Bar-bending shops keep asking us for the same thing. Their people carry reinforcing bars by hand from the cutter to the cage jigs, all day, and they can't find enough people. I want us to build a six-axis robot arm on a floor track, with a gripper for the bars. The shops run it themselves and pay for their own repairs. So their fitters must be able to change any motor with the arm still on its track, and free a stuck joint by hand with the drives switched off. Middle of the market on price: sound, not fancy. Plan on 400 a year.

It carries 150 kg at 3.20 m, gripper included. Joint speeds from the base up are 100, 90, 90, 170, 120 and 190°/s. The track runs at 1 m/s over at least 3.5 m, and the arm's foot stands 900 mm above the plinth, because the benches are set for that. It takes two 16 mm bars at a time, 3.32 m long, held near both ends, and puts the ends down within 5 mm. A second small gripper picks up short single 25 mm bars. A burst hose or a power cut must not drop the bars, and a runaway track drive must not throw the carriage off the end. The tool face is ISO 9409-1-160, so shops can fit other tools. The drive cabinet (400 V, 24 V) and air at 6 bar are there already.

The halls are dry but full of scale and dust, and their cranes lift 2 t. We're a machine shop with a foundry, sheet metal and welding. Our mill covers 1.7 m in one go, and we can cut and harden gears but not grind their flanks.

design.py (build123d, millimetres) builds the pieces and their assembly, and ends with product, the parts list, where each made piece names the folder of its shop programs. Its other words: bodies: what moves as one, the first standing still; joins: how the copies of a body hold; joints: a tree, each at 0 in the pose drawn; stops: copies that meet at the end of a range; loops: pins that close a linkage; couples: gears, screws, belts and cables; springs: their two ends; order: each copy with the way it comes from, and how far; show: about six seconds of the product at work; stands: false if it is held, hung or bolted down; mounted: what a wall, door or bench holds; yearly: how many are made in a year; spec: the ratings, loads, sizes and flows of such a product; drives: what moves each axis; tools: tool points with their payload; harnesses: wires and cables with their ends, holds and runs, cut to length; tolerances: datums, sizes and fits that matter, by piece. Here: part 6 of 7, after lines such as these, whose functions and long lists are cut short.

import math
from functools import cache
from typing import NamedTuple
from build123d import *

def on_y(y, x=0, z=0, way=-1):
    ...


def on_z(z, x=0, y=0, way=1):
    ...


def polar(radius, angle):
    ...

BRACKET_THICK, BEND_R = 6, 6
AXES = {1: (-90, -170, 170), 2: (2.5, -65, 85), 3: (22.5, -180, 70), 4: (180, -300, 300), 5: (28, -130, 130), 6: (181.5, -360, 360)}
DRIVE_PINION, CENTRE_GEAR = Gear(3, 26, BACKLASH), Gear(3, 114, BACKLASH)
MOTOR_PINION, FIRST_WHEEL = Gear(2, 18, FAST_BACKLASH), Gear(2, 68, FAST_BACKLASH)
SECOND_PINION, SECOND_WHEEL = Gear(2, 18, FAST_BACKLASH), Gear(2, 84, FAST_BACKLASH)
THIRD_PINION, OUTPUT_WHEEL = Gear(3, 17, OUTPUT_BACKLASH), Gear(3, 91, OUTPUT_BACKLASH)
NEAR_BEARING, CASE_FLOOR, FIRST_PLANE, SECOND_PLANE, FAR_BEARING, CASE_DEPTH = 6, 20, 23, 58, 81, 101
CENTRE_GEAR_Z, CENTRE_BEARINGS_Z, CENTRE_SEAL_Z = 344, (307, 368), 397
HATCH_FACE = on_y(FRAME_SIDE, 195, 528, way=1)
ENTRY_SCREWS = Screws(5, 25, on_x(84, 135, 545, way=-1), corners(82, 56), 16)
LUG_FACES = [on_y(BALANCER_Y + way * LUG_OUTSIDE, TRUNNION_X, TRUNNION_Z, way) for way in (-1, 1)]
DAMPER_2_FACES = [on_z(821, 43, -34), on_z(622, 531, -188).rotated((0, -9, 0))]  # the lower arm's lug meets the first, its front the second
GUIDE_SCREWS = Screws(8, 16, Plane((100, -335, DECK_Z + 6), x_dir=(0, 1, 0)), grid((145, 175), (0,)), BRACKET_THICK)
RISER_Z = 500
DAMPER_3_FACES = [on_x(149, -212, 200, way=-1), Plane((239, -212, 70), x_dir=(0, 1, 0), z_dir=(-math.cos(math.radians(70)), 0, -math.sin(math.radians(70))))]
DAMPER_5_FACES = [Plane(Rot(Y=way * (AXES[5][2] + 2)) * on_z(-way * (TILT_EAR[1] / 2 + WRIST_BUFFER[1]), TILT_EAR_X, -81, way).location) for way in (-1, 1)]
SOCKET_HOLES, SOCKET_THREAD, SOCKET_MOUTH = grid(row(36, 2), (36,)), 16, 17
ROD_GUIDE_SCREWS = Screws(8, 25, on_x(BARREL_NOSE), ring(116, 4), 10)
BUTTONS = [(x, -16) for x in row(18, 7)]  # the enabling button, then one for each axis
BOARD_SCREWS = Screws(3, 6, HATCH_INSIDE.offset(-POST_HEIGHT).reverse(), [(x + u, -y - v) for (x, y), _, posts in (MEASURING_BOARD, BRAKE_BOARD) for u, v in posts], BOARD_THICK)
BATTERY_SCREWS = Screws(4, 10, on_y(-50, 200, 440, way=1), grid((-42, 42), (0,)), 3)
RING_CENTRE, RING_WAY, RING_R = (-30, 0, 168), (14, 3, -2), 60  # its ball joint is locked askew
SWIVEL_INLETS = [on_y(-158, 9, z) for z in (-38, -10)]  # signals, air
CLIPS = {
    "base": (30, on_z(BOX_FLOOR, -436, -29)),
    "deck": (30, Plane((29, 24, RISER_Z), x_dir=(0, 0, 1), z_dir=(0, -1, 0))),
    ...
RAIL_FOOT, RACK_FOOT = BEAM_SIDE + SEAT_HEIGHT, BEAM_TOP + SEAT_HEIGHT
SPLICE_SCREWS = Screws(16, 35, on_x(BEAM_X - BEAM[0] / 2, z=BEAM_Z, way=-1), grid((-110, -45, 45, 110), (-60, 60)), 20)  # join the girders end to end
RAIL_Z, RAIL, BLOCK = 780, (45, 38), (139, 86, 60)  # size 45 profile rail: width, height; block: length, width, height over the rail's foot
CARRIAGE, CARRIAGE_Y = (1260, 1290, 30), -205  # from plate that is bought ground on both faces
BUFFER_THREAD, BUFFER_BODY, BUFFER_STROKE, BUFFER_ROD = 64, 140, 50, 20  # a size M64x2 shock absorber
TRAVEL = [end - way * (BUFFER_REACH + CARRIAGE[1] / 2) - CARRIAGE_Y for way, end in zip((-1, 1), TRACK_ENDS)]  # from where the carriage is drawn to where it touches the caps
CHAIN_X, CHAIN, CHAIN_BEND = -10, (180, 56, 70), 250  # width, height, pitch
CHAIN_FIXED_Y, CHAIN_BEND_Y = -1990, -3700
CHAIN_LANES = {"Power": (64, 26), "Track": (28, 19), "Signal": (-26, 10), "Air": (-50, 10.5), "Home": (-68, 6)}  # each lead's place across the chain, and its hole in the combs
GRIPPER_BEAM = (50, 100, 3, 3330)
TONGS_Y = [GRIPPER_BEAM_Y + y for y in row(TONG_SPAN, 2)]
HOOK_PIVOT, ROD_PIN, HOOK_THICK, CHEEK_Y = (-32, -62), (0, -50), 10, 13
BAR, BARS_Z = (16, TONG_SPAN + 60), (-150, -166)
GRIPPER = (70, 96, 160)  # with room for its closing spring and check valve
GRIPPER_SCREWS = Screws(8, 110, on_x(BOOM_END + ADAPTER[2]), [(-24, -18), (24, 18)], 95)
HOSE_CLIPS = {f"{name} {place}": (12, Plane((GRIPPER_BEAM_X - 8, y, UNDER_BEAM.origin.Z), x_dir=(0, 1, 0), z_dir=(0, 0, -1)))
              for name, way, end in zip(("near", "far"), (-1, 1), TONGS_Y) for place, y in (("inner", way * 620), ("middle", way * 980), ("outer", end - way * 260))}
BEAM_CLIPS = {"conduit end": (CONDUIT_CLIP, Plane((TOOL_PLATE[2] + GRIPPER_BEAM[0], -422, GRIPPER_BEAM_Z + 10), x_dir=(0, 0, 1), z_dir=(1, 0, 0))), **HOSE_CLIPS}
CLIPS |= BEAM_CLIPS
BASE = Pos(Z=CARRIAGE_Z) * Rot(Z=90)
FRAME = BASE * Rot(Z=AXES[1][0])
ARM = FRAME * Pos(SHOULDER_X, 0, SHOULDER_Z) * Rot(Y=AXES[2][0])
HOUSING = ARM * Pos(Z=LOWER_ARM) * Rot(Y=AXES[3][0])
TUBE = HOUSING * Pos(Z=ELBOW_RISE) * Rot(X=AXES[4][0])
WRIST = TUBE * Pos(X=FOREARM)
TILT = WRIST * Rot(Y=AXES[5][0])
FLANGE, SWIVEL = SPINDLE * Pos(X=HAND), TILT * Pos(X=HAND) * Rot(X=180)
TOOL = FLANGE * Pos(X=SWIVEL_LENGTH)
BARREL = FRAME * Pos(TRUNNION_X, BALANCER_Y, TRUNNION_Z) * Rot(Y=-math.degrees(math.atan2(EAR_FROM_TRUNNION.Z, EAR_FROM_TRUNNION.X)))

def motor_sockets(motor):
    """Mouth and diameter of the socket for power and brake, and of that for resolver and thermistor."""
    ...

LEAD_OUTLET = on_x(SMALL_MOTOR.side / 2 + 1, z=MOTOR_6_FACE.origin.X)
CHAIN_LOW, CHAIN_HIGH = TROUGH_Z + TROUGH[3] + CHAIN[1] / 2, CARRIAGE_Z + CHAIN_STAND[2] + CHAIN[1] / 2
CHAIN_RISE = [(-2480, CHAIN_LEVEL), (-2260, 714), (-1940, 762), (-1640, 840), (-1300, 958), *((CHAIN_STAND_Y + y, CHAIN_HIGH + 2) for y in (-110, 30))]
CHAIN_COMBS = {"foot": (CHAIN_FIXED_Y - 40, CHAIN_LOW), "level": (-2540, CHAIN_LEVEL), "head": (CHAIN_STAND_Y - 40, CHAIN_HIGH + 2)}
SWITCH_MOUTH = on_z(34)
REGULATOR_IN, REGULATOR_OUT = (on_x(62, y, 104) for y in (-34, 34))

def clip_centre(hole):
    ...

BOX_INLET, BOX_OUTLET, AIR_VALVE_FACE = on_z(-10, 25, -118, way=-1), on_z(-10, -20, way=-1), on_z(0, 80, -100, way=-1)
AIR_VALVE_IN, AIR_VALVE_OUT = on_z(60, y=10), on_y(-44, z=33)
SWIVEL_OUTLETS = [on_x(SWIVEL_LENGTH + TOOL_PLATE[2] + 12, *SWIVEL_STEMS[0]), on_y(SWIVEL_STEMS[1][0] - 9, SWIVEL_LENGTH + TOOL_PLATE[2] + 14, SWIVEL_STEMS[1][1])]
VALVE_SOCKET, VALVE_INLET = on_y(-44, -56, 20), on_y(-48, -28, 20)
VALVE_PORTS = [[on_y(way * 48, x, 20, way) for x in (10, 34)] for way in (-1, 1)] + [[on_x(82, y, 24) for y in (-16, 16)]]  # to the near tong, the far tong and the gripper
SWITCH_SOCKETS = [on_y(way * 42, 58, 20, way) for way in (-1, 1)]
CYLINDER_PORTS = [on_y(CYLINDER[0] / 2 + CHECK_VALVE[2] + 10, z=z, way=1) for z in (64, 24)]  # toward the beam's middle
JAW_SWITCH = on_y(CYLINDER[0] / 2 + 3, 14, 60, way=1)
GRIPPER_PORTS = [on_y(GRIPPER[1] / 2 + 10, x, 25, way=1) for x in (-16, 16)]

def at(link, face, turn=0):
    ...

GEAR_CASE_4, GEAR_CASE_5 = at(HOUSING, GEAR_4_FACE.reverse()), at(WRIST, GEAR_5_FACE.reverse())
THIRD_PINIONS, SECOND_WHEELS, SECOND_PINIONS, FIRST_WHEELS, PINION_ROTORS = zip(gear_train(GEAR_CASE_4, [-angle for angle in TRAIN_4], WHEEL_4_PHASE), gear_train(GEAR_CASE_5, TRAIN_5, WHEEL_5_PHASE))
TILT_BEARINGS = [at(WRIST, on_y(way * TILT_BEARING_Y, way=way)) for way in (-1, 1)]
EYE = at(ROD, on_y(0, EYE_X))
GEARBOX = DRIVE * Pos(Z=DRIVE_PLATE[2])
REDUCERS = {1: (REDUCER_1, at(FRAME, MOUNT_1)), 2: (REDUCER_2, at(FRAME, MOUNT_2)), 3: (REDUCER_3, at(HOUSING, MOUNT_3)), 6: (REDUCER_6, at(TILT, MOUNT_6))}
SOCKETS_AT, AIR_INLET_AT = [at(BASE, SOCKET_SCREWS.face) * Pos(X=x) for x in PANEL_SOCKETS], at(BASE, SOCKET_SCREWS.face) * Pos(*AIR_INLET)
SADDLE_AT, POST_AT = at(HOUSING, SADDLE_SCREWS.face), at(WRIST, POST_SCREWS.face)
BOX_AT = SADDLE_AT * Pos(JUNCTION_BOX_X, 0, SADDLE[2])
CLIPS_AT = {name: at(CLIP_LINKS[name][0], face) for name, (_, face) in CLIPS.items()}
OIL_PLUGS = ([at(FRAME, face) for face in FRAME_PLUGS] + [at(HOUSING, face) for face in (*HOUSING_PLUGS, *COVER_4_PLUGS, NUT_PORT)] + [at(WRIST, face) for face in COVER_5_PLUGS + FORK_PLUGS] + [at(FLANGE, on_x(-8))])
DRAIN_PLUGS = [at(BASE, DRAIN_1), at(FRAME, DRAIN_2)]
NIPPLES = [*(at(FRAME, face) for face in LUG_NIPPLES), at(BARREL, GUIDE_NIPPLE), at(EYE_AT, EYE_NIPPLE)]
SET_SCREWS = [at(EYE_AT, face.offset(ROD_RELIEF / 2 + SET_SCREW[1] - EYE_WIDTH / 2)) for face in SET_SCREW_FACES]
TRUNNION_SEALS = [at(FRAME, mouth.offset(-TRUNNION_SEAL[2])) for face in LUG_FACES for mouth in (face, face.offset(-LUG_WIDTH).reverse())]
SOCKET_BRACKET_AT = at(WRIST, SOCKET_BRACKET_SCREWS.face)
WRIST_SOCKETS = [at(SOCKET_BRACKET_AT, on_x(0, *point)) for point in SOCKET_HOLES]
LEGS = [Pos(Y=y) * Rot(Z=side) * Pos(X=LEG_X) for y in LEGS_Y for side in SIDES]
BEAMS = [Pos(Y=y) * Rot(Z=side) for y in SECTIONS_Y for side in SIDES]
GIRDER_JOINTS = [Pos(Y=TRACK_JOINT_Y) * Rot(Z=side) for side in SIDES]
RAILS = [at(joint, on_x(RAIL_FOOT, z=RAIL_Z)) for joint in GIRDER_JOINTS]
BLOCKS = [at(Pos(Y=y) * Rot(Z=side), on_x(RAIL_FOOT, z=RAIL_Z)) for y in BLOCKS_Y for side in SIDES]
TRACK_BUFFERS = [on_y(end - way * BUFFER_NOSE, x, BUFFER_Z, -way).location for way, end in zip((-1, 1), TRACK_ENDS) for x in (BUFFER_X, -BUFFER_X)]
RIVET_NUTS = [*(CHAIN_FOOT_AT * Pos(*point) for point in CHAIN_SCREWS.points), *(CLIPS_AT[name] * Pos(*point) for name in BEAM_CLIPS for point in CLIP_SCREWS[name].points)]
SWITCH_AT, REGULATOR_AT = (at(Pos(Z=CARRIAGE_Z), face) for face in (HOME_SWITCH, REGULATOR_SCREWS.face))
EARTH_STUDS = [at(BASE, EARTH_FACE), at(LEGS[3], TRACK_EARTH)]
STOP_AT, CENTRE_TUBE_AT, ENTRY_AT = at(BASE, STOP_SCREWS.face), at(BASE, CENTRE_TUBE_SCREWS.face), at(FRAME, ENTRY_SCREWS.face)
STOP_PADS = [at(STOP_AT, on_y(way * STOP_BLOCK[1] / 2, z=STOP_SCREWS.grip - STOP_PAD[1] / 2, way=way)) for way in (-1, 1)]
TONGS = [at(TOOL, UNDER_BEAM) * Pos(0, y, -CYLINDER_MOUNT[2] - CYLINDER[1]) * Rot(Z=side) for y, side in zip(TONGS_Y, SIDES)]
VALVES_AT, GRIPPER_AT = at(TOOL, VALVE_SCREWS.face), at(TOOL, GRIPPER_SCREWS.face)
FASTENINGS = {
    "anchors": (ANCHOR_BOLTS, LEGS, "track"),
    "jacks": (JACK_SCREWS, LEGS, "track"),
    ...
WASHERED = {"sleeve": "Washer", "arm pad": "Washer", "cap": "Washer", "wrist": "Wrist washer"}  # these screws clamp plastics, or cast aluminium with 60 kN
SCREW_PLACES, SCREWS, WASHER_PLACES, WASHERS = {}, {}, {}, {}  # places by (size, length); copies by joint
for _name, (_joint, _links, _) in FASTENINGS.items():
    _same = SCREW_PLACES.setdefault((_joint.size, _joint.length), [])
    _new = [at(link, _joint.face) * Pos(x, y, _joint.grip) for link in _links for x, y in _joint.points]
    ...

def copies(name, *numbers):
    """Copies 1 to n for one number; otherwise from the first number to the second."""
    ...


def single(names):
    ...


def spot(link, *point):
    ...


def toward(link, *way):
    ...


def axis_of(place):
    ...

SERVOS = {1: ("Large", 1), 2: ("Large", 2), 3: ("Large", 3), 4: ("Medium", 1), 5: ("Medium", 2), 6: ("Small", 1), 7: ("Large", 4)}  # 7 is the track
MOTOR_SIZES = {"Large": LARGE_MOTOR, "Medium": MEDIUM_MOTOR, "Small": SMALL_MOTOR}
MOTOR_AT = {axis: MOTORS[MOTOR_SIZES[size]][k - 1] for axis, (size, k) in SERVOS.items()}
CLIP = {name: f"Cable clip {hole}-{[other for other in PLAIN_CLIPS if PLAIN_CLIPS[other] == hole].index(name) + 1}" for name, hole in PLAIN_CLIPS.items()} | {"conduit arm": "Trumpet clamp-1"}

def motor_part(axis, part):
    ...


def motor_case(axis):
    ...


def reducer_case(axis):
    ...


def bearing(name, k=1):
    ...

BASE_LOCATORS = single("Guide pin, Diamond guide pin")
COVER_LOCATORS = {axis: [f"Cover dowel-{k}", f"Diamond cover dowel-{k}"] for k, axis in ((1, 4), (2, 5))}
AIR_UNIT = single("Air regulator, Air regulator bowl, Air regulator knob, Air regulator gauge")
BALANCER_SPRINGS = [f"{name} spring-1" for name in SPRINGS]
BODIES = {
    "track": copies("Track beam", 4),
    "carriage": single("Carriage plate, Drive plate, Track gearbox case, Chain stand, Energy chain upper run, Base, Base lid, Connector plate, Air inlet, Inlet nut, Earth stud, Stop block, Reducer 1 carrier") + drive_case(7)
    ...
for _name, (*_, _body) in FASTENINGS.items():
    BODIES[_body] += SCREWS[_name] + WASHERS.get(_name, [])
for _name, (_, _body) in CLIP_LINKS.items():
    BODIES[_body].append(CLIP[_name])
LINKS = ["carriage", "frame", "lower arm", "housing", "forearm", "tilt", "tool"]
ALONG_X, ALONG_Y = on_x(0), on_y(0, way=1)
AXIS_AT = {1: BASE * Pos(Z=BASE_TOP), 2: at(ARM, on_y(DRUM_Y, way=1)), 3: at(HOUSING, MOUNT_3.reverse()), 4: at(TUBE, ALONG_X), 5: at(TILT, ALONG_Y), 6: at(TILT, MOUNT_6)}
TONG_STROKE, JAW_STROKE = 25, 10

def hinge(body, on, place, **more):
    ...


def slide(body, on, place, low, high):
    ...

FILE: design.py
JOINTS = [
    {**slide("carriage", "track", at(Pos(RAIL_FOOT, CARRIAGE_Y, RAIL_Z), ALONG_Y), *TRAVEL), "name": "travel"},
    *(hinge(LINKS[axis], LINKS[axis - 1], AXIS_AT[axis], name=f"axis {axis}", range=[least - drawn, most - drawn]) for axis, (drawn, least, most) in AXES.items()),
    *(hinge(f"rotor {axis}", link, MOTOR_AT[axis]) for axis, link in zip(SERVOS, ("frame", "frame", "housing", "housing", "forearm", "tilt", "carriage"))),
    hinge("centre gear", "frame", BASE * Pos(Z=CENTRE_BEARINGS_Z[1])), hinge("track pinion", "carriage", GEARBOX),
    *(hinge(f"{name} shaft {axis}", LINKS[axis - 1], places[axis - 4] * Pos(Z=SECOND_PLANE) * Rot(X=180)) for axis in (4, 5) for name, places in (("third", THIRD_PINIONS), ("second", SECOND_PINIONS))),
    hinge("barrel", "frame", at(BARREL, ALONG_Y), range=[-22, 22]), slide("rod", "barrel", at(BARREL, ROD_GUIDE_SCREWS.face), -1, 250),
    *(slide(f"{name} rod", "tool", tong * Rot(X=180), 0, TONG_STROKE) for name, tong in zip(("near", "far"), TONGS)),
    *(hinge(f"{name} hook", "tool", at(tong, on_y(0, *HOOK_PIVOT, way=1)), range=[0, 43]) for name, tong in zip(("near", "far"), TONGS)),
    *(slide(f"{name} jaw", "tool", at(GRIPPER_AT, on_y(0, z=GRIPPER[2], way=way)), 0, JAW_STROKE) for name, way in (("upper", -1), ("lower", 1))),
]


def couple(follows, drive, ratio, follower, driver, **more):
    return {"follows": follows, "drive": drive, "ratio": ratio, "between": [follower, driver], **more}


COUPLES = [
    *(couple(joint, f"axis {axis}", ratio, f"Reducer {axis} input gear-1", f"Reducer {axis} carrier-1", unit=True)
      for joint, axis, ratio in (("centre gear", 1, 46), ("rotor 2", 2, 261), ("rotor 3", 3, -205), ("rotor 6", 6, -121))),
    couple("rotor 1", "centre gear", -CENTRE_GEAR.teeth / DRIVE_PINION.teeth, "Drive pinion-1", "Reducer 1 input gear-1"),
    *(stage for k, axis in ((1, 4), (2, 5)) for stage in (
        couple(f"third shaft {axis}", f"axis {axis}", -OUTPUT_WHEEL.teeth / THIRD_PINION.teeth, f"Third pinion-{k}", f"Axis {axis} wheel-1"),
        couple(f"second shaft {axis}", f"third shaft {axis}", -SECOND_WHEEL.teeth / SECOND_PINION.teeth, f"Second pinion-{k}", f"Second wheel-{k}"),
        couple(f"rotor {axis}", f"second shaft {axis}", -FIRST_WHEEL.teeth / MOTOR_PINION.teeth, motor_part(axis, "rotor"), f"First wheel-{k}"))),
    couple("track pinion", "travel", -math.degrees(1 / DRIVE_PINION.radius), "Drive pinion-2", "Rack-1"),
    couple("rotor 7", "track pinion", 10, "Track gearbox sun-1", "Track gearbox output-1", unit=True),
]
LOOPS = [{"between": ["rod", "lower arm"], **axis_of(EYE)},
         *({"between": [f"{name} hook", f"{name} rod"], "type": "slot", **axis_of(at(tong, on_y(0, *ROD_PIN))), "along": toward(tong, 1, 0, 0)}
           for name, tong in zip(("near", "far"), TONGS))]

# Rated: the motor's rated torque times the ratio, less the losses, and no more than the reducer's rating. Air at 6 bar.
# The 150 kg include the gripper. The balancer takes about half of the weight's torque off axis 2.
DRIVES = [
    *({"joint": joint, "by": [motor_part(axis, "stator"), motor_part(axis, "rotor")], "rated": rated, "peak": peak, "speed": speed, "brake": True} for axis, (joint, rated, peak, speed) in enumerate((
        ("axis 1", 3100, 7800, 100), ("axis 2", 6200, 15500, 90), ("axis 3", 4900, 12000, 90), ("axis 4", 1140, 2800, 170), ("axis 5", 1140, 2800, 120), ("axis 6", 600, 1500, 190),
        ("travel", 6800, 11500, 1000)), 1)),
    *({"joint": f"{name} rod", "by": [f"Cylinder-{k}", f"Cylinder rod-{k}"], "rated": 1570, "peak": 1570, "speed": 200} for k, name in ((1, "near"), (2, "far"))),
    *({"joint": f"{name} jaw", "by": ["Parallel gripper-1", f"Gripper jaw-{k}"], "rated": 350, "peak": 350, "speed": 100} for k, name in ((1, "upper"), (2, "lower"))),
]

# ---------------------------------------------------------------- what holds, and the order of assembly

GIRDER_LEGS = {beam: [6 * ((beam - 1) // 2) + (beam - 1) % 2 + k for k in (1, 3, 5)] for beam in range(1, 5)}
GIRDER_TOPS = {1: copies("Rack seat", 2), 2: ["Home cam-1"], 3: copies("Rack seat", 3, 4), 4: []}
WELDS = [
    *((f"Column-{leg}", other) for leg in range(1, 13) for other in (f"Foot plate-{leg}", f"Cap plate-{leg}", f"Cross tie-{(leg + 1) // 2}", *copies("Foot gusset", 3 * leg - 2, 3 * leg))),
    *((f"Foot plate-{leg}", gusset) for leg in range(1, 13) for gusset in copies("Foot gusset", 3 * leg - 2, 3 * leg)),
    *((f"Side tie-{2 * beam - 1 + k}", f"Column-{leg}") for beam, legs in GIRDER_LEGS.items() for k in (0, 1) for leg in (legs if beam % 2 else legs[::-1])[k:k + 2]),
    *((f"Track beam-{beam}", other) for beam, legs in GIRDER_LEGS.items() for leg in legs for other in (f"Shoe plate-{leg}", *copies("Shoe gusset", 2 * leg - 1, 2 * leg))),
    *((f"Shoe plate-{leg}", gusset) for leg in range(1, 13) for gusset in copies("Shoe gusset", 2 * leg - 1, 2 * leg)),
    *((f"Track beam-{beam}", f"End stop-{beam}") for beam in GIRDER_LEGS), ("Chain trough-1", "Chain trough-2"),
    ("Chain trough-1", "Cross tie-1"), *((f"Chain trough-{k}", f"Chain stand-{foot}") for k, foot in ((1, 2), (2, 3), (2, 4))),
    *((f"Track beam-{beam}", other) for beam, others in GIRDER_TOPS.items() for other in (*copies("Rail seat", 2 * beam - 1, 2 * beam), *others)),
    *((f"Cap plate-{(k + 1) // 2}", f"Push lug-{k}") for k in range(1, 25)), *((f"Block hanger-{k}", f"Hanger flange-{k}") for k in range(1, 7)),
    *((f"Tong plate-{(k + 1) // 2}", f"Tong cheek-{k}") for k in range(1, 5)), ("Boom-1", "Boom foot-1"), ("Boom-1", "Boom cap-1")]
PRESS_FITS = {  # the piece, and what is pressed into or onto it; round pins (m6) and seals come oversize, but are drawn at their nominal sizes
    "Carriage plate-1": BASE_LOCATORS, "Base-1": copies("Guide pin", 2, 3), "Frame-1": ["Centre seal-1", *copies("Trunnion bush", 2), *copies("Trunnion seal", 4)],
    "Rod guide-1": ["Rod wiper-1"], "Rod eye-1": ["Eye bearing outer-1", *copies("Eye seal", 2)],
    "Elbow housing-1": single("Front bearing outer, Rear bearing outer, Tube seal, Shaft bearing outer-1, Shaft bearing outer-3") + COVER_LOCATORS[4],
    "Axis 4 cover-1": ["Small seal-1"], "Arm tube-1": single("Front bearing inner, Rear bearing inner, Axis 4 wheel, Diamond dowel-1"),
    "Wrist fork-1": single("Small seal-2, Small seal-3, Shaft bearing outer-5, Shaft bearing outer-7, Diamond dowel-2") + copies("Tilt bearing outer", 2) + COVER_LOCATORS[5],
    "Axis 5 wheel-1": copies("Dowel", 3), "Tool flange-1": ["Diamond dowel-3"], "Swivel rotor-1": ["Diamond dowel-4"],
    **{BODIES[body][0]: BODIES[body][1:] for body in BODIES if "shaft" in body or body in ("rotor 1", "track pinion", "near rod", "far rod")},
    **{f"Tong cheek-{k}": [f"Hook pin-{(k + 1) // 2}"] for k in range(1, 5)}}
JOINS = ([[a, b, "weld"] for a, b in WELDS] + [[part, seat, "press"] for seat, parts in PRESS_FITS.items() for part in parts] + [[boot, "Hatch-1", "snap"] for boot in copies("Button boot", len(BUTTONS))]
         + [[rubber, "Stop block-1", "glue"] for rubber in copies("Stop pad", 2)]
         + [[nut, sheet, "crimp"] for nut, sheet in zip(copies("Rivet nut", len(RIVET_NUTS)), ["Chain trough-1"] * 2 + ["Gripper beam-1"] * len(RIVET_NUTS))])  # their upset collars are not drawn

WORLD = Location()


def put(what, link=None, *moves):
    """A step. The moves, in the link's coordinates, lead from the piece's place outward."""
    step = {"put": [what] if isinstance(what, str) else what}
    if len(moves) > 1:
        return {**step, "path": [toward(link, *move) for move in moves]}
    return {**step, "from": toward(link, *Vector(moves[0]).normalized()), "travel": round(Vector(moves[0]).length)} if moves else step


def lowered(what, place=WORLD, travel=100):
    """Along the z of a face or place."""
    return put(what, place, (0, 0, travel))


def fasten(*names, sunk=0):
    """One step for the screws of a joint that point the same way."""
    steps = []
    for name in names:
        joint, links, _ = FASTENINGS[name]
        ways, count = {}, len(joint.points)
        steps += [lowered(WASHERS[name], at(links[0], joint.face), 20)] if name in WASHERED else []
        for k, link in enumerate(links):
            ways.setdefault(tuple(toward(at(link, joint.face), 0, 0, 1)), []).extend(SCREWS[name][k * count:(k + 1) * count])
        steps += [{"put": same, "from": list(way), "travel": joint.length + sunk + 2} for way, same in ways.items()]
    return steps


def fasten_singly(name, sunk=0):
    """Screws that stand round something go in one by one."""
    return [{**step, "put": [screw]} for step in fasten(name, sunk=sunk) for screw in step["put"]]


def group(name, *steps):
    return {"group": name, "steps": list(steps)}


def fit_motor(axis, *moves):
    """Its pinion or input gear goes onto it on the bench."""
    place, name = MOTOR_AT[axis], f"motor {axis}"
    gear = [lowered(piece, place, -60) for piece in BODIES[f"rotor {axis}"][1:2]] + (fasten(f"input {axis}", sunk=20) if f"input {axis}" in FASTENINGS else [])
    return [group(name, put(motor_case(axis) + [motor_part(axis, "rotor")]), lowered(motor_part(axis, "O ring"), place, -70), *gear), put(f"@{name}", place, *moves), *fasten(name)]


def fit_reducer(axis, *more):
    place, name = REDUCERS[axis][1], f"reducer {axis}"
    parts = reducer_case(axis) + [f"Reducer {axis} carrier-1"] + (BODIES["centre gear"] + copies("Centre bearing outer", 2) if axis == 1 else [])
    return [group(name, put(parts), lowered(f"Reducer {axis} O ring-1", place, -200), *more), lowered(f"@{name}", place, 280), *fasten(f"case {axis}")]


def fit_clips(*names):
    return [step for name in names for step in (lowered(CLIP[name], CLIPS_AT[name], 20), *fasten(f"{name} clip"))]


def fit_shafts(k, case):
    """The far bearings go on last: the second wheel passes over one of their places."""
    steps = []
    for name, wheel, way in (("Second", "First", -40), ("Third", "Second", 40)):
        shaft = f"{name.lower()} shaft {k + 3}"
        steps += [group(shaft, put(f"{name} pinion-{k}"), lowered(f"{wheel} wheel-{k}", case, way)), lowered(f"@{shaft}", case, 120)]
    return steps + [lowered(bearing("Shaft", far), case, 30) for far in (4 * k - 2, 4 * k)]


def fit_each(name, places, first, last):
    """Plugs, nipples and the like, each along its own axis."""
    return [lowered(f"{name}-{k}", places[k - 1], 18) for k in range(first, last + 1)]


def fit_plugs(first, last):
    return fit_each("Oil plug", OIL_PLUGS, first, last)


def trestle(k):
    legs = (6 * k - 5, 6 * k)
    trough = [*(put(piece, WORLD, (0, 0, 10), (0, -1600, 0)) for piece in copies("Chain trough", 2)), lowered(copies("Chain stand", 2, 4), travel=-50), lowered(copies("Rivet nut", 2))]
    return group(f"trestle {k}", put(copies("Foot plate", *legs)), lowered(copies("Column", *legs)), lowered(copies("Foot gusset", 18 * k - 17, 18 * k), travel=600),
                 lowered(copies("Side tie", 4 * k - 3, 4 * k), travel=500), lowered(copies("Cross tie", 3 * k - 2, 3 * k), travel=200), lowered(copies("Cap plate", *legs)),
                 lowered(copies("Push lug", 12 * k - 11, 12 * k)), *(trough if k == 1 else []))


def girder(k):
    return group(f"girder {k}", put(f"Track beam-{k}"), lowered([f"Shoe plate-{leg}" for leg in GIRDER_LEGS[k]], travel=-50),
                 put([gusset for leg in GIRDER_LEGS[k] for gusset in copies("Shoe gusset", 2 * leg - 1, 2 * leg)], BEAMS[k - 1], (250, 0, 0)),
                 put(copies("Rail seat", 2 * k - 1, 2 * k), BEAMS[k - 1], (50, 0, 0)), *(lowered(piece) for piece in GIRDER_TOPS[k]), lowered(f"End stop-{k}", TRACK_BUFFERS[k - 1], -50))


def fit_buffer(k):
    """It is screwed in from behind its post until the pair's caps stand in line, and locked."""
    place = TRACK_BUFFERS[k - 1]
    return [lowered([f"Track buffer{part}-{k}" for part in ("", " rod", " cap")], place, -BUFFER_BODY), lowered(f"Track buffer nut-{k}", place, -BUFFER_BODY)]


def fasten_feet(name):
    """These screws come in sideways, under the cap plates and ties."""
    joint, legs, _ = FASTENINGS[name]
    sides = [math.copysign(1, toward(leg, x, 0, 0)[0]) for leg in legs for x, _ in joint.points]
    return [put([screw for screw, side in zip(SCREWS[name], sides) if side == way], WORLD, (0, 0, 45), (160 * way, 0, 0), (0, 0, 600)) for way in (-1, 1)]


def tong(k):
    place, (screws, top_screws) = TONGS[k - 1], (SCREWS[name][4 * k - 4:4 * k] for name in ("tongs", "cylinder mounts"))
    return group(f"tong {k}", put([f"Cylinder{part}-{k}" for part in ("", " rod", " lock")]), lowered(f"Cylinder mount-{k}", place, 20), lowered(top_screws, place, 26),
                 group(f"tong fork {k}", put(f"Tong plate-{k}"), lowered(copies("Tong cheek", 2 * k - 1, 2 * k), place, -20)), lowered(f"@tong fork {k}", place, -80), lowered(screws, place, -22),
                 put(f"Tong hook-{k}", place, (-120, 0, 0)), put([f"Hook pin-{k}", f"Clevis pin-{k}"], place, (0, 70, 0)))


HATCH_AT = at(FRAME, HATCH_FACE)
TRACK_STEPS = [
    put(copies("Floor plate", 12)), *(step for k in (1, 2) for step in (trestle(k), lowered(f"@trestle {k}"))), *fasten_feet("jacks"), *fasten_feet("anchors"),
    put("Earth stud-2", WORLD, (0, 0, 15), (160, 0, 0), (0, 150, 0), (0, 0, 600)), lowered(copies("Glide saddle", 2)), *fasten("glides"),
    *(step for k in GIRDER_LEGS for step in (girder(k), lowered(f"@girder {k}", travel=400), *fit_buffer(k))), *fasten("push 1", "push 2", "shoes"),
    *(lowered(f"Splice plate-{k}", at(joint, SPLICE_SCREWS.face), 30) for k, joint in enumerate(GIRDER_JOINTS, 1)), *fasten("splices"),
    *(lowered(f"Rail-{k}", rail) for k, rail in enumerate(RAILS, 1)), *fasten("rails"), lowered("Rack-1"), *fasten("rack"), put(copies("Guide block", 6), WORLD, (0, 3100, 0)),
    *(step for k, block in enumerate(BLOCKS, 1) for step in (group(f"hanger {k}", put(f"Block hanger-{k}"), lowered(f"Hanger flange-{k}")), lowered(f"@hanger {k}", block, 150))),
    *fasten("blocks"), lowered("Carriage plate-1", travel=200),
    *fasten("hangers"), lowered("Drive plate-1"), *fasten("drive plate"),
    group("track drive", put(single("Track gearbox case, Track gearbox output")), lowered("Drive pinion-2", travel=-30)), lowered("@track drive"), *fasten("gearbox"),
    *fit_motor(7, (0, 0, 100)), lowered(single("Chain stand, Home switch")), lowered(AIR_UNIT), *fasten("chain stand", "regulator"),
    lowered(single("Energy chain lower run, Energy chain upper run"), travel=900), *fasten("chain foot", "chain head"), lowered(BASE_LOCATORS)]
BALANCER = group(  # in a press, which holds the piston against the springs until the eye is screwed home and the lid is on
    "balancer", put("Balancer barrel-1"), put("Rod guide-1", BARREL, (110, 0, 0)), *fasten("rod guide"), put(BALANCER_SPRINGS, BARREL, (-520, 0, 0)),
    group("piston", put("Piston rod-1"), put("Piston-1", BARREL, (620, 0, 0))), put("@piston", BARREL, (-640, 0, 0)), put("Rod wiper-1", BARREL, (70, 0, 0)),
    put("Rod eye-1", BARREL, (60, 0, 0)), *fit_each("Set screw", SET_SCREWS, 1, 2), *fit_each("Grease nipple", NIPPLES, 3, 4),
    lowered(bearing("Eye"), EYE, 50), lowered("Eye seal-1", EYE, -20), lowered("Eye seal-2", EYE, 20), lowered("Eye spacer-1", EYE, -20),
    put("Balancer lid-1", BARREL, (-30, 0, 0)), *fasten("barrel"))
WRIST_UNIT = group(
    "wrist", put("Wrist fork-1"), *(lowered(f"Small seal-{k}", side, 120) for k, side in enumerate(TILT_BEARINGS, 2)), *(lowered(f"Wrist buffer-{k}", at(WRIST, face), 15) for k, face in enumerate(DAMPER_5_FACES, 1)),
    group("tilt", put("Tilt housing-1"), *fit_reducer(6, *fit_motor(6, (0, 0, 40)))), put("@tilt", TILT, (320, 0, 0)),
    *(lowered(bearing("Tilt", k), side) for k, side in enumerate(TILT_BEARINGS, 1)), *(lowered(bearing("Shaft", near), GEAR_CASE_5) for near in (5, 7)),
    group("wheel 5", put("Axis 5 wheel-1"), lowered(copies("Dowel", 3), GEAR_CASE_5, -20)), lowered("@wheel 5", GEAR_CASE_5),
    *fasten("wheel 5"), put("Hollow journal-1", WRIST, (0, 100, 0)), *fasten("journal"),
    *fit_shafts(2, GEAR_CASE_5), lowered(COVER_LOCATORS[5], GEAR_CASE_5, 20), lowered("Gear cover-1", GEAR_CASE_5), *fasten("gear cover"), *fit_motor(5, (0, 0, 330)), *fit_clips("cheek", "leads"),
    lowered("Socket bracket-1", SOCKET_BRACKET_AT, 60), *fasten("socket bracket"), put(single("Wrist motor socket, Wrist resolver socket"), SOCKET_BRACKET_AT, (-18, 0, 0), (0, 0, 40)),
    lowered(copies("Socket nut", 2), WRIST_SOCKETS[0], 16),
    put("Flange O ring-1", TOOL, (30, 0, 0)), put("Tool flange-1", TOOL, (30, 0, 0)), *fasten("flange"), *fit_plugs(12, 16), put("Diamond dowel-2", WRIST, (-20, 0, 0)))
UPPER_ARM = group(
    "upper arm", put("Elbow housing-1"),
    group("tube", put("Arm tube-1"), put("Tube seal-1", TUBE, (-560, 0, 0)), put(bearing("Front"), TUBE, (-540, 0, 0))), put("@tube", TUBE, (560, 0, 0)),
    put(bearing("Rear"), TUBE, (-190, 0, 0)), put("Preload nut-1", TUBE, (-150, 0, 0)), put("Wheel key-1", TUBE, (0, 0, 12), (-120, 0, 0)), *(lowered(bearing("Shaft", near), GEAR_CASE_4) for near in (1, 3)),
    lowered("Axis 4 wheel-1", GEAR_CASE_4), lowered("Lock nut-1", GEAR_CASE_4),
    *fit_shafts(1, GEAR_CASE_4), lowered(COVER_LOCATORS[4], GEAR_CASE_4, 20), lowered("Axis 4 cover-1", GEAR_CASE_4), *fasten("cover 4"), lowered("Small seal-1", GEAR_CASE_4, 30), *fit_motor(4, (0, 0, 500)),
    *fit_reducer(3), *fit_motor(3, (0, 0, 400)), *fit_plugs(5, 11), *(lowered(f"Buffer-{k}", at(HOUSING, face), 20) for k, face in enumerate(DAMPER_3_FACES, 3)),
    put("Diamond dowel-1", TUBE, (20, 0, 0)), put("Extender-1", TUBE, (30, 0, 0)), *fasten_singly("extender"), WRIST_UNIT, put("@wrist", TUBE, (30, 0, 0)), *fasten_singly("wrist"))
ROBOT = group(
    "robot", put("Frame-1"), lowered("Centre seal-1", travel=-200),
    *fit_reducer(1, group("centre tube", put("Centre tube-1"), lowered("Centre tube O ring-1", travel=210)), lowered("@centre tube", travel=-220), *fasten("centre tube")),
    lowered("Stop pin-1", travel=-110), *fasten("stop pin", sunk=50), group("base", put("Base-1"), lowered("Drain O ring-1", travel=10)), lowered("@base", travel=-100),
    *fasten("carrier 1"), lowered(copies("Guide pin", 2, 3), travel=30), *(lowered(eye, travel=35) for eye in copies("Lifting eye", 4)),
    group("stop block", put("Stop block-1"), *(lowered(f"Stop pad-{k}", place, 20) for k, place in enumerate(STOP_PADS, 1))), put("@stop block", BASE, (0, 0, 30), (-150, 0, 0)), *fasten("stop block"),
    put("Cable sleeve-1", FRAME, (0, 0, 255), (-500, 0, 500)), *fasten("sleeve"), *fit_motor(1, (0, 0, 700)),
    *fit_reducer(2), *fit_motor(2, (0, 0, 230)), *fit_plugs(1, 4), *fit_each("Buffer", [at(FRAME, face) for face in DAMPER_2_FACES], 1, 2),
    *(lowered(f"Trunnion bush-{k}", at(FRAME, face), 50) for k, face in enumerate(LUG_FACES, 1)),
    *fit_each("Trunnion seal", TRUNNION_SEALS, 1, 4), *fit_each("Grease nipple", NIPPLES, 1, 2), *fit_each("Drain plug", DRAIN_PLUGS, 1, 2),
    put("Riser bracket-1", FRAME, (0, 0, 200)), *fasten("riser bracket"), put("Guide bracket-1", FRAME, (0, -300, 0)), *fasten("guide bracket"), *fit_clips("base", "deck", "guide"),
    lowered("Earth stud-1", travel=20),
    group("lower arm", put("Lower arm-1"), put("Arm pad-1", ARM, (30, 0, 0)), *fasten("arm pad"), put([CLIP["arm low"], CLIP["arm high"]], ARM, (0, 20, 0), (-9, 0, 0), (0, 220, 0)),
          *fasten("arm low clip", "arm high clip")), put("@lower arm", ARM, (0, -300, 0)), *fasten("carrier 2"),
    BALANCER, put("@balancer", FRAME, (-150, 0, 500)), *(lowered(f"Trunnion-{k}", at(FRAME, face), 70) for k, face in enumerate(LUG_FACES, 1)), *fasten("right trunnion", "left trunnion"),
    lowered("Eye shaft-1", EYE, 130), *fasten("ear"), put("Balancer dome-1", BARREL, (-30, 0, 0)), *fasten("dome"),
    UPPER_ARM, put("@upper arm", ARM, (0, 200, 0)), *fasten("carrier 3"), *fit_clips("elbow", "left", "rear"),
    put("Battery-1", FRAME, (0, 60, 80), (0, 320, 0)), *fasten("battery"),
    group("connector plate", put("Connector plate-1"), put(["Air inlet-1", *copies("Bulkhead socket", 2)], BASE, (-30, 0, 0)), *fasten("sockets"), lowered("Inlet nut-1", AIR_INLET_AT, -20)),
    put("Panel gasket-1", BASE, (-30, 0, 0)), put("@connector plate", BASE, (-40, 0, 0)), *fasten("panel"), put("Cable entry-1", FRAME, (-50, 0, 0), (0, 0, 600)), *fasten("entry"), lowered("Hatch gasket-1", HATCH_AT, 20),
    group("hatch", put("Hatch-1"), lowered(copies("Button boot", len(BUTTONS)), HATCH_AT, 10), lowered("Button guard-1", HATCH_AT, 10), *fasten("guard"),
          lowered(copies("Board post", len(BOARD_SCREWS.points)), HATCH_AT, -10), lowered(single("Measuring board, Brake board"), HATCH_AT, -20), *fasten("boards")),
    lowered("@hatch", HATCH_AT, 60), *fasten("hatch"), lowered("Lid gasket-1", travel=20), lowered("Base lid-1", travel=20), *fasten("base lid"),
    put("Cable cap-1", HOUSING, (-80, 0, 0)), *fasten("cap"), put("Cable cover-1", WRIST, (0, 60, 0)), *fasten("cable cover"),
    put("White window cover-1", TUBE, (0, -30, 0)), put("Black window cover-1", TUBE, (0, 30, 0)), *fasten("white window", "black window"))

TOOL_STEPS = [
    *fit_clips("conduit top"),
    group("junction box", put("Junction box-1"), lowered("Box saddle-1", SADDLE_AT, -30), *fasten("junction box"), lowered("Air valve-1", SADDLE_AT, -30)), lowered("@junction box", SADDLE_AT),
    put(SCREWS["saddle"], HOUSING, (0, 0, 70), (-500, 0, 0)),
    lowered("Ring post-1", POST_AT), *fasten("ring post"), put("Conduit ring-1", POST_AT, (-30, 0, 0)), *fasten("conduit ring"),
    group("swivel", put(single("Swivel rotor, Swivel stator")), put("Hose arm-1", SWIVEL, (30, 0, 0)), *fasten("hose arm")), put("Diamond dowel-3", TOOL, (30, 0, 0)), put("@swivel", TOOL, (30, 0, 0)),
    lowered("Torque arm-1", SWIVEL, 30), *fasten("torque arm foot", "torque arm head"),
    put(single("Centring ring, Diamond dowel-4"), TOOL, (30, 0, 0)), put("Tool plate-1", TOOL, (80, 0, 0)), *fasten("tool plate"), put("Gripper beam-1", TOOL, (30, 0, 0)), *fasten("gripper beam", sunk=GRIPPER_BEAM[0]),
    tong(1), lowered("@tong 1", TOOL, -30), tong(2), lowered("@tong 2", TOOL, -30), *fasten("cylinders", sunk=GRIPPER_BEAM[1]),
    *(lowered(f"Rivet nut-{k}", place, 20) for k, place in enumerate(RIVET_NUTS[2:], 3)), *fit_clips("conduit arm", *BEAM_CLIPS), put("Conduit trumpet-1", CLIPS_AT["conduit arm"], (-20, 0, 0)),
    group("boom", put("Boom-1"), put("Boom foot-1", TOOL, (-30, 0, 0)), put("Boom cap-1", TOOL, (30, 0, 0))), put("@boom", TOOL, (80, 0, 0)), *fasten("boom"), lowered("Valve island-1", TOOL), *fasten("valves"),
    lowered("Gripper adapter-1", GRIPPER_AT), *fasten("adapter"), lowered(["Parallel gripper-1", *copies("Gripper jaw", 2)], GRIPPER_AT), *fasten("parallel gripper", sunk=GRIPPER[2] - GRIPPER_SCREWS.grip),
    lowered(copies("Finger", 2), GRIPPER_AT), *fasten("upper finger", "lower finger"), *(put(bar, TOOL, (0, BAR[1], 0)) for bar in copies("Reinforcing bar", 2)[::-1])]


def unnested(steps):
    """The same order, with each group built aside before the one that takes it."""
    aside, rest = [], []
    for step in steps:
        if "group" in step:
            inner, own = unnested(step["steps"])
            aside += [*inner, {**step, "steps": own}]
        else:
            rest.append(step)
    return aside, rest


ORDER = sum(unnested([*TRACK_STEPS, ROBOT, lowered("@robot"), *(lowered(washer, travel=170) for washer in copies("Foot washer", 8)), *fasten_singly("feet", 160), *TOOL_STEPS]), [])

# ---------------------------------------------------------------- wiring
# The controller, with the seven drives and the two-channel stop circuit that cuts them, stands in a cabinet of its own.
#   Motor phases  controller's drives, 400 V; 14 A on axes 1 to 3 and the track, 7.5 A on axes 4 and 5, 4.5 A on axis 6: power socket, four single cores a motor, its power plug
#   BRAKE_24V     controller, 24 V 6 A through the stop circuit's first channel: power socket pins 13 and 12 to the brake board, with a diode and a fuse for each brake
#   RELEASE       controller, 24 V through the second channel: pin 10 turns on the six switches in the brakes' returns; a brake opens only with both
#   BUTTON_24V    controller, 24 V 1.6 A: pin 11; it reaches one brake while that brake's button is held, and opens it only with the enabling button
#   BRAKE_CHECK   brake board, 0 to 10 V: signal socket pin 15; the controller starts only if no button or switch is stuck
#   +24V          controller, 24 V 0.2 A: signal socket to the measuring board, which excites and reads the six resolvers and chains the six thermistors
#   BATTERY       lithium pack, 3.6 V: runs the measuring board, which goes on counting turns while the controller is off
#   TOOL_24V      controller, 24 V 1 A: signal socket, junction box, conduit, valve island (three valves, pressure switch, a switch on each tong)
#   PE            controller: pins 23 to 28 to one motor each, the socket's frame to the stud in the base, whose bolts earth the carriage; the track has a lead of its own
#   Air           6 bar: regulator, inlet at the base, shut-off valve at the elbow, conduit, valve island, gripper and two tongs; check valves, the gripper's spring and the tongs' rod locks keep them shut if air or current fails
# The track's motor, brake, resolver and home switch go straight through the energy chain to the seventh drive.
# Screens are clamped all round in the metal plugs, and in the cable entry of the boards' recess.
# Axis 1 twists 370 mm of the harness by 460 degrees a metre, so only loose fine-stranded cores and thin screened pairs go through it; the earthed castings screen the motors' cores.

LINK_NETS = ["+24V", "GND", "LINK_A", "LINK_B", "PTC0", "PTC6"]
BRAKE_NETS, BRAKE_CHECK = ["RELEASE", "BUTTON_24V", "BRAKE_0V", "BRAKE_24V"], "BRAKE_CHECK"
TOOL_NETS = ["TOOL_24V", "TOOL_0V", "NEAR_TONG", "FAR_TONG", "GRIPPER", "PRESSURE", "NEAR_SHUT", "FAR_SHUT"]
SIGNAL_NETS = [*LINK_NETS, *TOOL_NETS, BRAKE_CHECK]
EXCITERS = {"MAIN": (1, 2, 3), "WRIST": (4, 5, 6)}
RESOLVER_NETS = {axis: [f"{name}_EXC_A", f"{name}_EXC_B", f"SIN{axis}", "GND", f"COS{axis}", "GND", f"PTC{axis - 1}", f"PTC{axis}"] for name, axes in EXCITERS.items() for axis in axes}
COIL_NETS = {axis: [f"COIL{axis}", f"BRAKE{axis}"] for axis in AXES}
PHASE_PINS = {1: 1, 2: 4, 3: 7, 4: 14, 5: 17, 6: 20}
MOTOR_AMPS, MOTOR_MM2 = {"Large": 14, "Medium": 7.5, "Small": 4.5}, {"Large": 4, "Medium": 1.5, "Small": 0.75}
POWER_PLUGS = {"Large": "M23 6", "Medium": "M17 6", "Small": "M12 power 6"}  # 630 V inserts; a five-hole gland takes the motor's cores and the brake's cable
COLOURS = ["white", "brown", "green", "yellow", "grey", "pink", "blue", "red"]
SENSOR_PINS = {"plus": ("1", "brown"), "minus": ("3", "blue"), "output": ("4", "black")}  # IEC 60947-5-2, normally open, on M8 and M12 plugs
EARTH_PINS, FRAME_PIN = {axis: 22 + axis for axis in AXES}, 29  # the last is the terminal on the socket's frame


def cores(nets, first_pin, other_first_pin, amps):
    return [[net, str(first_pin + k), str(other_first_pin + k), "green-yellow" if net == "PE" else COLOURS[k % 8], 0 if net == "PE" else amps] for k, net in enumerate(nets)]


def sensor_cores(**nets):
    return [[net, str(k), *SENSOR_PINS[role], 0.02] for k, (role, net) in enumerate(nets.items(), 1)]


def sized(wires, mm2):
    return [[*core[:3], f"{core[3]} {mm2} mm2", core[4]] for core in wires]


def cable(kind, start, end, wires, **more):
    return {"kind": kind, "from": start, "to": end, "cores": wires, **more}


def loose(kind, start, end, wires):
    """The cores as single wires."""
    return [[net, f"{start}.{a}", f"{end}.{b}", f"{kind} {colour}", amps] for net, a, b, colour, amps in wires]


def pairs(start, end, wires):
    return [cable("2x0.14 twisted-pair screened robot cable", start, end, wires[k:k + 2]) for k in range(0, len(wires), 2)]


def hose(diameter, colour, start, end):
    return {"kind": f"{colour} PU hose {diameter}x{round(0.67 * diameter)}", "d": diameter, "from": start, "to": end}


def plug(copy, kind, place, exit=None, **more):
    """On the mouth of a socket; exit is the way in which the cable leaves an angled plug."""
    out = toward(place, 0, 0, 1)
    turn = {"exit": exit, "row": list(Vector(out).cross(Vector(exit)))} if exit else {"row": toward(place, 1, 0, 0)}
    return {"on": copy, "by": kind, "at": spot(place, 0, 0, 0), "out": out, **turn, **more}


def motor_plugs(axis, exit=None):
    size = SERVOS[axis][0]
    ends = zip(("motor", "resolver"), (POWER_PLUGS[size], "M12 8"), motor_sockets(MOTOR_SIZES[size]))
    return {f"{name} {axis}": plug(motor_part(axis, "cover"), kind, at(MOTOR_AT[axis], mouth), exit) for name, kind, (mouth, _) in ends}


def phase_cores(axis, first_pin, earth_pin, other_first_pin=1, other_earth_pin=4, mm2=None):
    """A motor's earth is as thick as its phases."""
    size = SERVOS[axis][0]
    return sized(cores([f"{phase}{axis}" for phase in "UVW"], first_pin, other_first_pin, MOTOR_AMPS[size]) + cores(["PE"], earth_pin, other_earth_pin, 0), mm2 or MOTOR_MM2[size])


def motor_cables(axis):
    board = "main resolvers" if axis < 4 else "wrist resolvers"
    return [cable("2x0.5 robot cable", "brakes", f"motor {axis}", cores(COIL_NETS[axis], 2 * axis - 1, 5, 0.8)),
            cable("8x0.14 twisted-pair screened robot cable", board, f"resolver {axis}", cores(RESOLVER_NETS[axis], 8 * ((axis - 1) % 3) + 1, 1, 0.05))]


def wrist_sockets(behind=False):
    """The plugs on motor 6's sockets, or the sockets' own backs."""
    kinds = zip(("motor", "resolver"), (POWER_PLUGS["Small"], "M12 8"), WRIST_SOCKETS)
    if behind:
        return {name: plug("Socket bracket-1", kind, at(place, on_z(-8, way=-1)), drawn=f"Wrist {name} socket-1") for name, kind, place in kinds}
    return {f"{name} 6": plug(f"Wrist {name} socket-1", kind, place * Pos(Z=SOCKET_MOUTH)) for name, kind, place in kinds}


def ring_end(k, out):
    return {"on": f"Earth stud-{k}", "by": "ring M6", "at": spot(EARTH_STUDS[k - 1], 0, 0, 6), "out": out, "row": [0, 0, 1]}


def held(*names):
    return {name: {"by": CLIP[name], "at": spot(CLIPS_AT[name], *clip_centre(CLIPS[name][0])), "along": toward(CLIPS_AT[name], 1, 0, 0)} for name in names}


def breakout(link, point, along):
    return {"at": spot(link, *point), "along": toward(link, *along)}


def run(start, length, end, *way, cover=None):
    """The way is links, each followed by points in its coordinates."""
    points = []
    for item in way:
        if isinstance(item, Location):
            link = item
        else:
            points.append(spot(link, *item))
    return {"via": [start, length, *points, end], **({"cover": cover} if cover else {})}


# A strap on the guide bracket's foot keeps the harness off the balancer's nose
STRAP_AT = at(FRAME, GUIDE_SCREWS.face) * Pos(85, 0, BRACKET_THICK + 14.5) * Rot(Z=160)
ARM_HARNESS = {
    "name": "Arm", "after": "@connector plate",
    "ends": {
        **{name: plug("Connector plate-1", f"heavy-duty {FRAME_PIN}", SOCKETS_AT[k] * Pos(Z=-14) * Rot(X=180), drawn=f"Bulkhead socket-{k + 1}", amps=16, keyed="coding pins")
           for k, name in enumerate(("power", "signal"))},
        "air": plug("Air inlet-1", "fitting", AIR_INLET_AT * Pos(Z=-18) * Rot(X=180)),
        "earth": ring_end(1, toward(BASE, 0, 1, 0)),
        **{name: {"board": "Measuring board-1", "ref": ref, "keyed": "labels and lengths"} for name, ref in (("link", "J1"), ("main resolvers", "J2"), ("wrist resolvers", "J3"))},
        "brake supply": {"board": "Brake board-1", "ref": "J1"}, "brakes": {"board": "Brake board-1", "ref": "J2"},
        **motor_plugs(1, [0, 0, -1]), **motor_plugs(2), **motor_plugs(3, toward(HOUSING, 0, -1, 0)), **motor_plugs(4), **motor_plugs(5, toward(WRIST, 0.8, 0, -0.6)), **wrist_sockets(),
        "box": plug("Junction box-1", "M17 8", at(BOX_AT, BOX_INLET), after="@junction box"),
        "valve": plug("Air valve-1", "fitting", at(at(BOX_AT, AIR_VALVE_FACE), AIR_VALVE_IN), after="@junction box")},
    "holds": {**held("base", "deck", "guide", "arm low", "arm high", "elbow", "left", "rear", "cheek"), "branch": breakout(FRAME, (0, 3, RISER_Z + 40), (0, 0, 1)),
              "strap": {"tie": "Guide bracket-1", **breakout(STRAP_AT, (0, 0, 0), (1, 0, 0))},
              "recess": {"by": "Cable entry-1", "at": spot(ENTRY_AT, 0, 0, ENTRY_SCREWS.grip / 2), "along": toward(ENTRY_AT, 0, 0, -1)}},
    "runs": [
        *(run(name, 175, "base") for name in ("power", "signal", "air")), run("earth", 400, "base", BASE, (-515, -150, 150), (-535, -100, 45), (-510, -25, 35)),
        run("base", 1080, "deck", BASE, (-300, 15, 38), (-190, 150, 35), (-60, 200, 35), (10, 100, 50), (0, 10, 130), (0, 0, 260), (0, 0, 400)),  # unbraided, with a loose bow in the bell
        run("deck", 40, "branch", cover="sleeve"), run("branch", 270, "recess", FRAME, (-12, 35, 605), (-5, 115, 580), cover="sleeve"),
        *(run("recess", length, name, cover="ties") for name, length in (("link", 225), ("main resolvers", 240), ("wrist resolvers", 265), ("brake supply", 250), ("brakes", 260))),
        run("branch", 185, "motor 1", cover="sleeve"), run("branch", 200, "resolver 1"),
        run("branch", 575, "motor 2", FRAME, (20, 50, 660), (10, 170, 760), (40, 295, 795), cover="sleeve"), run("branch", 565, "resolver 2", FRAME, (30, 50, 650), (25, 170, 735), (60, 295, 758)),
        run("branch", 390, "strap", FRAME, (15, -35, 595), (70, -100, 550), (110, -180, 450), cover="sleeve"), run("strap", 225, "guide", FRAME, (55, -310, 420), (38, -345, 455), cover="sleeve"),
        run("guide", 990, "arm low", ARM, (-120, -320, -130), (-10, -260, 0), (5, -260, 170), (17, -300, 420), cover="sleeve"),
        run("arm low", 305, "arm high", cover="sleeve"),
        run("arm high", 840, "elbow", ARM, (0, -292, 1150), (-5, -325, 1290), HOUSING, (70, -335, 120), (160, -285, 215), cover="sleeve"),
        run("elbow", 205, "box", cover="sleeve"), run("elbow", 195, "valve"), run("elbow", 405, "left", HOUSING, (187, -110, 320), (187, 0, 356), cover="sleeve"),
        run("left", 435, "motor 3", HOUSING, (180, 190, 170), (160, 240, 45), cover="sleeve"), run("left", 490, "resolver 3", HOUSING, (190, 180, 150), (165, 240, 0)),
        run("left", 400, "motor 4", HOUSING, (195, 175, 245), (205, 230, 290), cover="sleeve"), run("left", 300, "resolver 4", HOUSING, (180, 175, 235), (175, 230, 255)),
        run("left", 305, "rear", HOUSING, (150, 165, 235), (50, 160, 230), cover="sleeve"),
        run("rear", 2325, "cheek", HOUSING, (-190, 170, 62), (-288, 172, 62), (-319, 145, 110), (-316, 95, 145), (-312, 20, 190), (-250, 0, 200), (600, 0, 200),
            WRIST, (-500, 0, 10), (-435, 40, 50), (-395, 100, 78), (-330, 135, 72), cover="sleeve"),
        run("cheek", 380, "motor 5", WRIST, (-150, 150, 10), (-190, 160, -65), (-270, 162, -62), cover="sleeve"), run("cheek", 320, "resolver 5", WRIST, (-170, 145, 25), (-200, 150, -30), (-270, 152, -30)),
        run("cheek", 105, "motor 6", cover="sleeve"), run("cheek", 110, "resolver 6")],
    "cables": [
        *(each_cable for axis in AXES for each_cable in motor_cables(axis)), *pairs("signal", "link", cores(LINK_NETS, 1, 1, 0.2)),
        *pairs("signal", "box", cores(TOOL_NETS[2:], 9, 3, 0.1)), hose(10, "blue", "air", "valve")],
    "wires": [
        *(wire for axis in AXES for wire in loose("flex 600 V", "power", f"motor {axis}", phase_cores(axis, PHASE_PINS[axis], EARTH_PINS[axis]))),
        *loose("0.75 mm2 flex", "power", "brake supply", cores(BRAKE_NETS, 10, 1, 4.6)), *loose("0.5 mm2 flex", "signal", "brake supply", cores([BRAKE_CHECK], len(SIGNAL_NETS), 5, 0.01)),
        *loose("0.5 mm2 flex", "signal", "box", cores(TOOL_NETS[:2], 7, 1, 1)), ["PE", f"power.{FRAME_PIN}", "earth", "4 mm2 green-yellow", 0]]}

# Motor 6 comes with loose fine leads. Past the hollow journal they make a free turn round axis 5, which opens and closes like a clock spring and leaves 160 degrees of twist a metre
WRIST_LEADS = {
    "name": "Motor 6 leads", "after": "Socket nut-1",
    "ends": {"outlet": plug(motor_part(6, "stator"), "lead", at(MOTOR_AT[6], LEAD_OUTLET), pitch=1), **wrist_sockets(behind=True)},
    "holds": held("leads"),
    "runs": [run("outlet", 505, "leads", WRIST, (0, 100, 0), (0, 145, 0), (7, 172, 19), (-32, 174, 27), (-49, 170, -18), (-10, 162, -59), (52, 150, -44), (70, 140, 25), (42, 133, 66)),
             run("leads", 100, "motor"), run("leads", 110, "resolver")],
    "wires": [*loose("PTFE flex 600 V", "outlet", "motor", phase_cores(6, 1, 4, mm2=0.5) + sized(cores(COIL_NETS[6], 5, 5, 0.8), 0.5)),
              *loose("AWG26 PTFE flex", "outlet", "resolver", cores(RESOLVER_NETS[6], 7, 1, 0.05))]}  # twisted in pairs

BATTERY_LEAD = {
    "name": "Battery lead", "after": "@connector plate",
    "ends": {"battery": plug("Battery-1", "lead", at(FRAME, BATTERY_SCREWS.face.offset(30))), "board": {"board": "Measuring board-1", "ref": "J4"}},
    "runs": [run("battery", 360, "board", cover="twisted")],
    "wires": [["BATTERY", "battery.1", "board.1", "AWG24 red", 0.01], ["GND", "battery.2", "board.2", "AWG24 black", 0.01]]}

# The ring on the wrist grips the conduit. The bight before it takes up axis 4, and the turn over the wrist axis 5.
CONDUIT = "conduit 36"
HOSE_PACKAGE = {
    "name": "Hose package",
    "ends": {"box": plug("Junction box-1", "M17 8", at(BOX_AT, BOX_OUTLET), toward(HOUSING, 1, 0, 0)), "valve": plug("Air valve-1", "fitting", at(at(BOX_AT, AIR_VALVE_FACE), AIR_VALVE_OUT), after="Air valve-1"),
             "swivel": plug("Swivel stator-1", "M12 8", at(SWIVEL, SWIVEL_INLETS[0])), "swivel air": plug("Swivel stator-1", "fitting", at(SWIVEL, SWIVEL_INLETS[1]))},
    "holds": {**held("conduit top", "conduit arm"), "ring": {"by": "Conduit ring-1", **breakout(POST_AT, RING_CENTRE, RING_WAY)}},
    "runs": [
        run("box", 160, "conduit top"), run("valve", 132, "conduit top"),
        run("conduit top", 1740, "ring", WRIST, (-1230, -30, -160), (-1100, 70, -110), (-950, 80, -210), (-810, 130, -300), (-690, 250, -330), (-630, 390, -240), (-510, 440, -150),
            (-380, 360, -200), (-400, 210, -270), cover=CONDUIT),
        run("ring", 1480, "conduit arm", WRIST, (-425, -90, -335), (-385, -200, -255), (-345, -270, -140), (-220, -260, -65), (-85, -220, -80), (5, -190, -165), (5, -45, -220),
            (0, 115, -240), (5, 275, -240), cover=CONDUIT),
        run("conduit arm", 285, "swivel", SWIVEL, (16, -355, 50), (8, -315, -15)), run("conduit arm", 310, "swivel air", SWIVEL, (24, -340, 60), (16, -315, -5))],
    "cables": [cable("8x0.34 screened robot cable", "box", "swivel", cores(TOOL_NETS, 1, 1, 1)), hose(10, "blue", "valve", "swivel air")]}
ISLAND_LEADS = [
    {"name": "Island lead", "ends": {"swivel": plug("Swivel rotor-1", "M12 8", at(FLANGE, SWIVEL_OUTLETS[0]), toward(TOOL, 0, -0.8, 0.6)), "island": plug("Valve island-1", "M12 8", at(VALVES_AT, VALVE_SOCKET))},
     "runs": [run("swivel", 290, "island", TOOL, (80, -110, 170), (125, -150, 120))], "cables": [cable("8x0.34 screened robot cable", "swivel", "island", cores(TOOL_NETS, 1, 1, 1))]},
    {"name": "Island hose", "ends": {"swivel": plug("Swivel rotor-1", "fitting", at(FLANGE, SWIVEL_OUTLETS[1])), "island": plug("Valve island-1", "fitting", at(VALVES_AT, VALVE_INLET))},
     "runs": [run("swivel", 245, "island", TOOL, (75, -125, 75), (145, -120, 55))], "cables": [hose(10, "blue", "swivel", "island")]}]


# From the valves down to the beam: holds and runs. The near side's go through the conduit's last length, which turns with the tool.
DROPS = [({**held("conduit end"), "mouth": breakout(TOOL, (36, -422, 132), (-4, 3, 3))},
          [run("pair", 385, "mouth", TOOL, (130, -260, 110), (40, -340, 160), cover="grey sleeve"), run("mouth", 278, "conduit end", TOOL, (105, -450, 30), cover=CONDUIT),
           run("conduit end", 270, "near inner", TOOL, (115, -490, -220))]),
         ({}, [run("pair", 600, "far inner", TOOL, (200, 290, -116), (130, 480, -175))])]


def tong_hoses(k, name, way):
    """Clipped along the underside of the beam."""
    inner, middle, outer = list(HOSE_CLIPS)[3 * k:3 * k + 3]
    drop_holds, drop = DROPS[k]
    return {"name": f"{name} tong hoses",
            "ends": {**{f"valve {n}": plug("Valve island-1", "fitting", at(VALVES_AT, port)) for n, port in zip("AB", VALVE_PORTS[k])},
                     **{f"cylinder {n}": plug(f"Cylinder-{k + 1}", "fitting", at(TONGS[k], port)) for n, port in zip("AB", CYLINDER_PORTS)},
                     "switch": plug(f"Cylinder-{k + 1}", "lead", at(TONGS[k], JAW_SWITCH)), "input": plug("Valve island-1", "M8 3", at(VALVES_AT, SWITCH_SOCKETS[k]))},
            "holds": {"pair": breakout(TOOL, (222, way * 150, 50), (0, way, -k)), **drop_holds, **held(inner, middle, outer)},
            "runs": [run("valve A", 115, "pair"), run("valve B", 115, "pair"), run("input", 100, "pair"), *drop,
                     run(inner, 362, middle), run(middle, abs(TONGS_Y[k]) - 1238, outer), run(outer, 230, "switch"), run(outer, 205, "cylinder A"), run(outer, 220, "cylinder B")],
            "cables": [*(hose(6, "orange", f"valve {n}", f"cylinder {n}") for n in "AB"),
                       cable("2x0.14 robot cable", "switch", "input", sensor_cores(plus="TOOL_24V", output=f"{name.upper()}_SHUT"))]}


GRIPPER_HOSES = [{"name": f"Gripper hose {n}", "ends": {"valve": plug("Valve island-1", "fitting", at(VALVES_AT, port)), "gripper": plug("Parallel gripper-1", "fitting", at(GRIPPER_AT, inlet))},
                  "runs": [run("valve", 245, "gripper", TOOL, (450, port.origin.Y, 105))], "cables": [hose(6, "black", "valve", "gripper")]} for n, port, inlet in zip("AB", VALVE_PORTS[2], GRIPPER_PORTS)]


def floor_lead(name, ends, runs, cables):
    """From the controller's side of the chain's fixed end, round its bend, to the carriage."""
    x = CHAIN_X + CHAIN_LANES[name][0]
    combs = {comb: {"by": f"Energy chain {'lower' if comb == 'foot' else 'upper'} run-1", "at": [x, y, z], "along": [0, -1, 0]} for comb, (y, z) in CHAIN_COMBS.items()}
    bend = round(CHAIN_COMBS["foot"][0] + CHAIN_COMBS["level"][0] - 2 * CHAIN_BEND_Y + math.pi * CHAIN_BEND)
    chain = [run("floor", 120, "foot"), {**run("foot", bend, "level"), "chain": True}, run("level", 1758, "head", WORLD, *((x, y, z) for y, z in CHAIN_RISE[1:-2]))]
    floor = {"by": "open", "at": [x, CHAIN_FIXED_Y + 80, CHAIN_LOW], "out": [0, -1, 0]}
    return {"name": f"{name} lead", "ends": {"floor": floor, **ends}, "holds": combs, "runs": chain + runs, "cables": cables}


def hood(k, slant=0):
    """Its gland points up, and leans toward the chain by slant."""
    return {"hood": plug(f"Bulkhead socket-{k + 1}", f"heavy-duty {FRAME_PIN}", SOCKETS_AT[k] * Pos(Z=29), [0, *polar(1, 90 + slant)], amps=16, keyed="coding pins", fitted_in_place=True)}


POWER_CABLE = cable(  # one jacket and screen, which the hood's M32 EMC gland seals and clamps
    "13x4+12x1.5+4x0.75 screened hybrid chain cable", "floor", "hood",
    [*(core for axis in AXES for core in phase_cores(axis, *2 * (PHASE_PINS[axis], EARTH_PINS[axis]))), *sized(cores(BRAKE_NETS, 10, 10, 4.6), 1.5), *sized(cores(["PE"], FRAME_PIN, FRAME_PIN, 0), 4)],
    d=CHAIN_LANES["Power"][1])
TRACK_RESOLVER = [f"{net}7_{side}" for net in ("EXC", "SIN", "COS", "PTC") for side in "AB"]
FLOOR_LEADS = [
    floor_lead("Power", hood(0, 30), [run("head", 213, "hood")], [POWER_CABLE]),
    floor_lead("Signal", hood(1), [run("head", 240, "hood")], [cable("16x0.34 twisted-pair screened chain cable", "floor", "hood", cores(SIGNAL_NETS, 1, 1, 1))]),
    floor_lead("Air", {"regulator": plug("Air regulator-1", "fitting", at(REGULATOR_AT, REGULATOR_IN))}, [run("head", 390, "regulator")], [hose(10, "blue", "floor", "regulator")]),
    floor_lead("Home", {"switch": plug("Home switch-1", "M12 4", at(SWITCH_AT, SWITCH_MOUTH), [1, 0, 0], fitted_in_place=True)}, [run("head", 495, "switch", WORLD, (-78, -800, 1118), (-95, -785, 1150), (-160, -790, 1140), (-290, -810, 1010))],
               [cable("3x0.25 screened chain cable", "floor", "switch", sensor_cores(plus="HOME_24V", minus="HOME_0V", output="HOME"))]),
    floor_lead("Track", {name: {**end, "fitted_in_place": True} for name, end in motor_plugs(7, [0, 0, -1]).items()}, [run("head", 370, "motor 7"), run("head", 375, "resolver 7")],
               [cable("4x4+2x1 screened hybrid chain cable", "floor", "motor 7", phase_cores(7, 1, 4) + sized(cores(["BRAKE7_24V", "BRAKE7_0V"], 5, 5, 0.8), 1), d=13.5),
                cable("8x0.14 twisted-pair screened chain cable", "floor", "resolver 7", cores(TRACK_RESOLVER, 7, 1, 0.05))])]
AIR_LINK = {"name": "Air link", "ends": {"regulator": plug("Air regulator-1", "fitting", at(REGULATOR_AT, REGULATOR_OUT)), "inlet": plug("Air inlet-1", "fitting", AIR_INLET_AT * Pos(Z=18))},
            "runs": [run("regulator", 455, "inlet", WORLD, (-200, -690, 1050), (-50, -700, 1060))], "cables": [hose(10, "blue", "regulator", "inlet")]}
TRACK_EARTH_LEAD = {"name": "Track earth", "ends": {"stud": ring_end(2, [1, 0, 0]), "floor": {"by": "open", "at": spot(LEGS[3], 320, -240, 5), "out": [1, 0, 0]}},  # it goes on along the floor to the controller
                    "runs": [{**run("stud", 833, "floor", LEGS[3], (-230, -40, 25), (-230, -220, 5), (0, -240, 5)), "dressed": True}], "wires": [["PE", "stud", "floor", "6 mm2 green-yellow", 0]]}
HARNESSES = [ARM_HARNESS, WRIST_LEADS, BATTERY_LEAD, HOSE_PACKAGE, *ISLAND_LEADS, tong_hoses(0, "Near", -1), tong_hoses(1, "Far", 1), *GRIPPER_HOSES, *FLOOR_LEADS, AIR_LINK, TRACK_EARTH_LEAD]
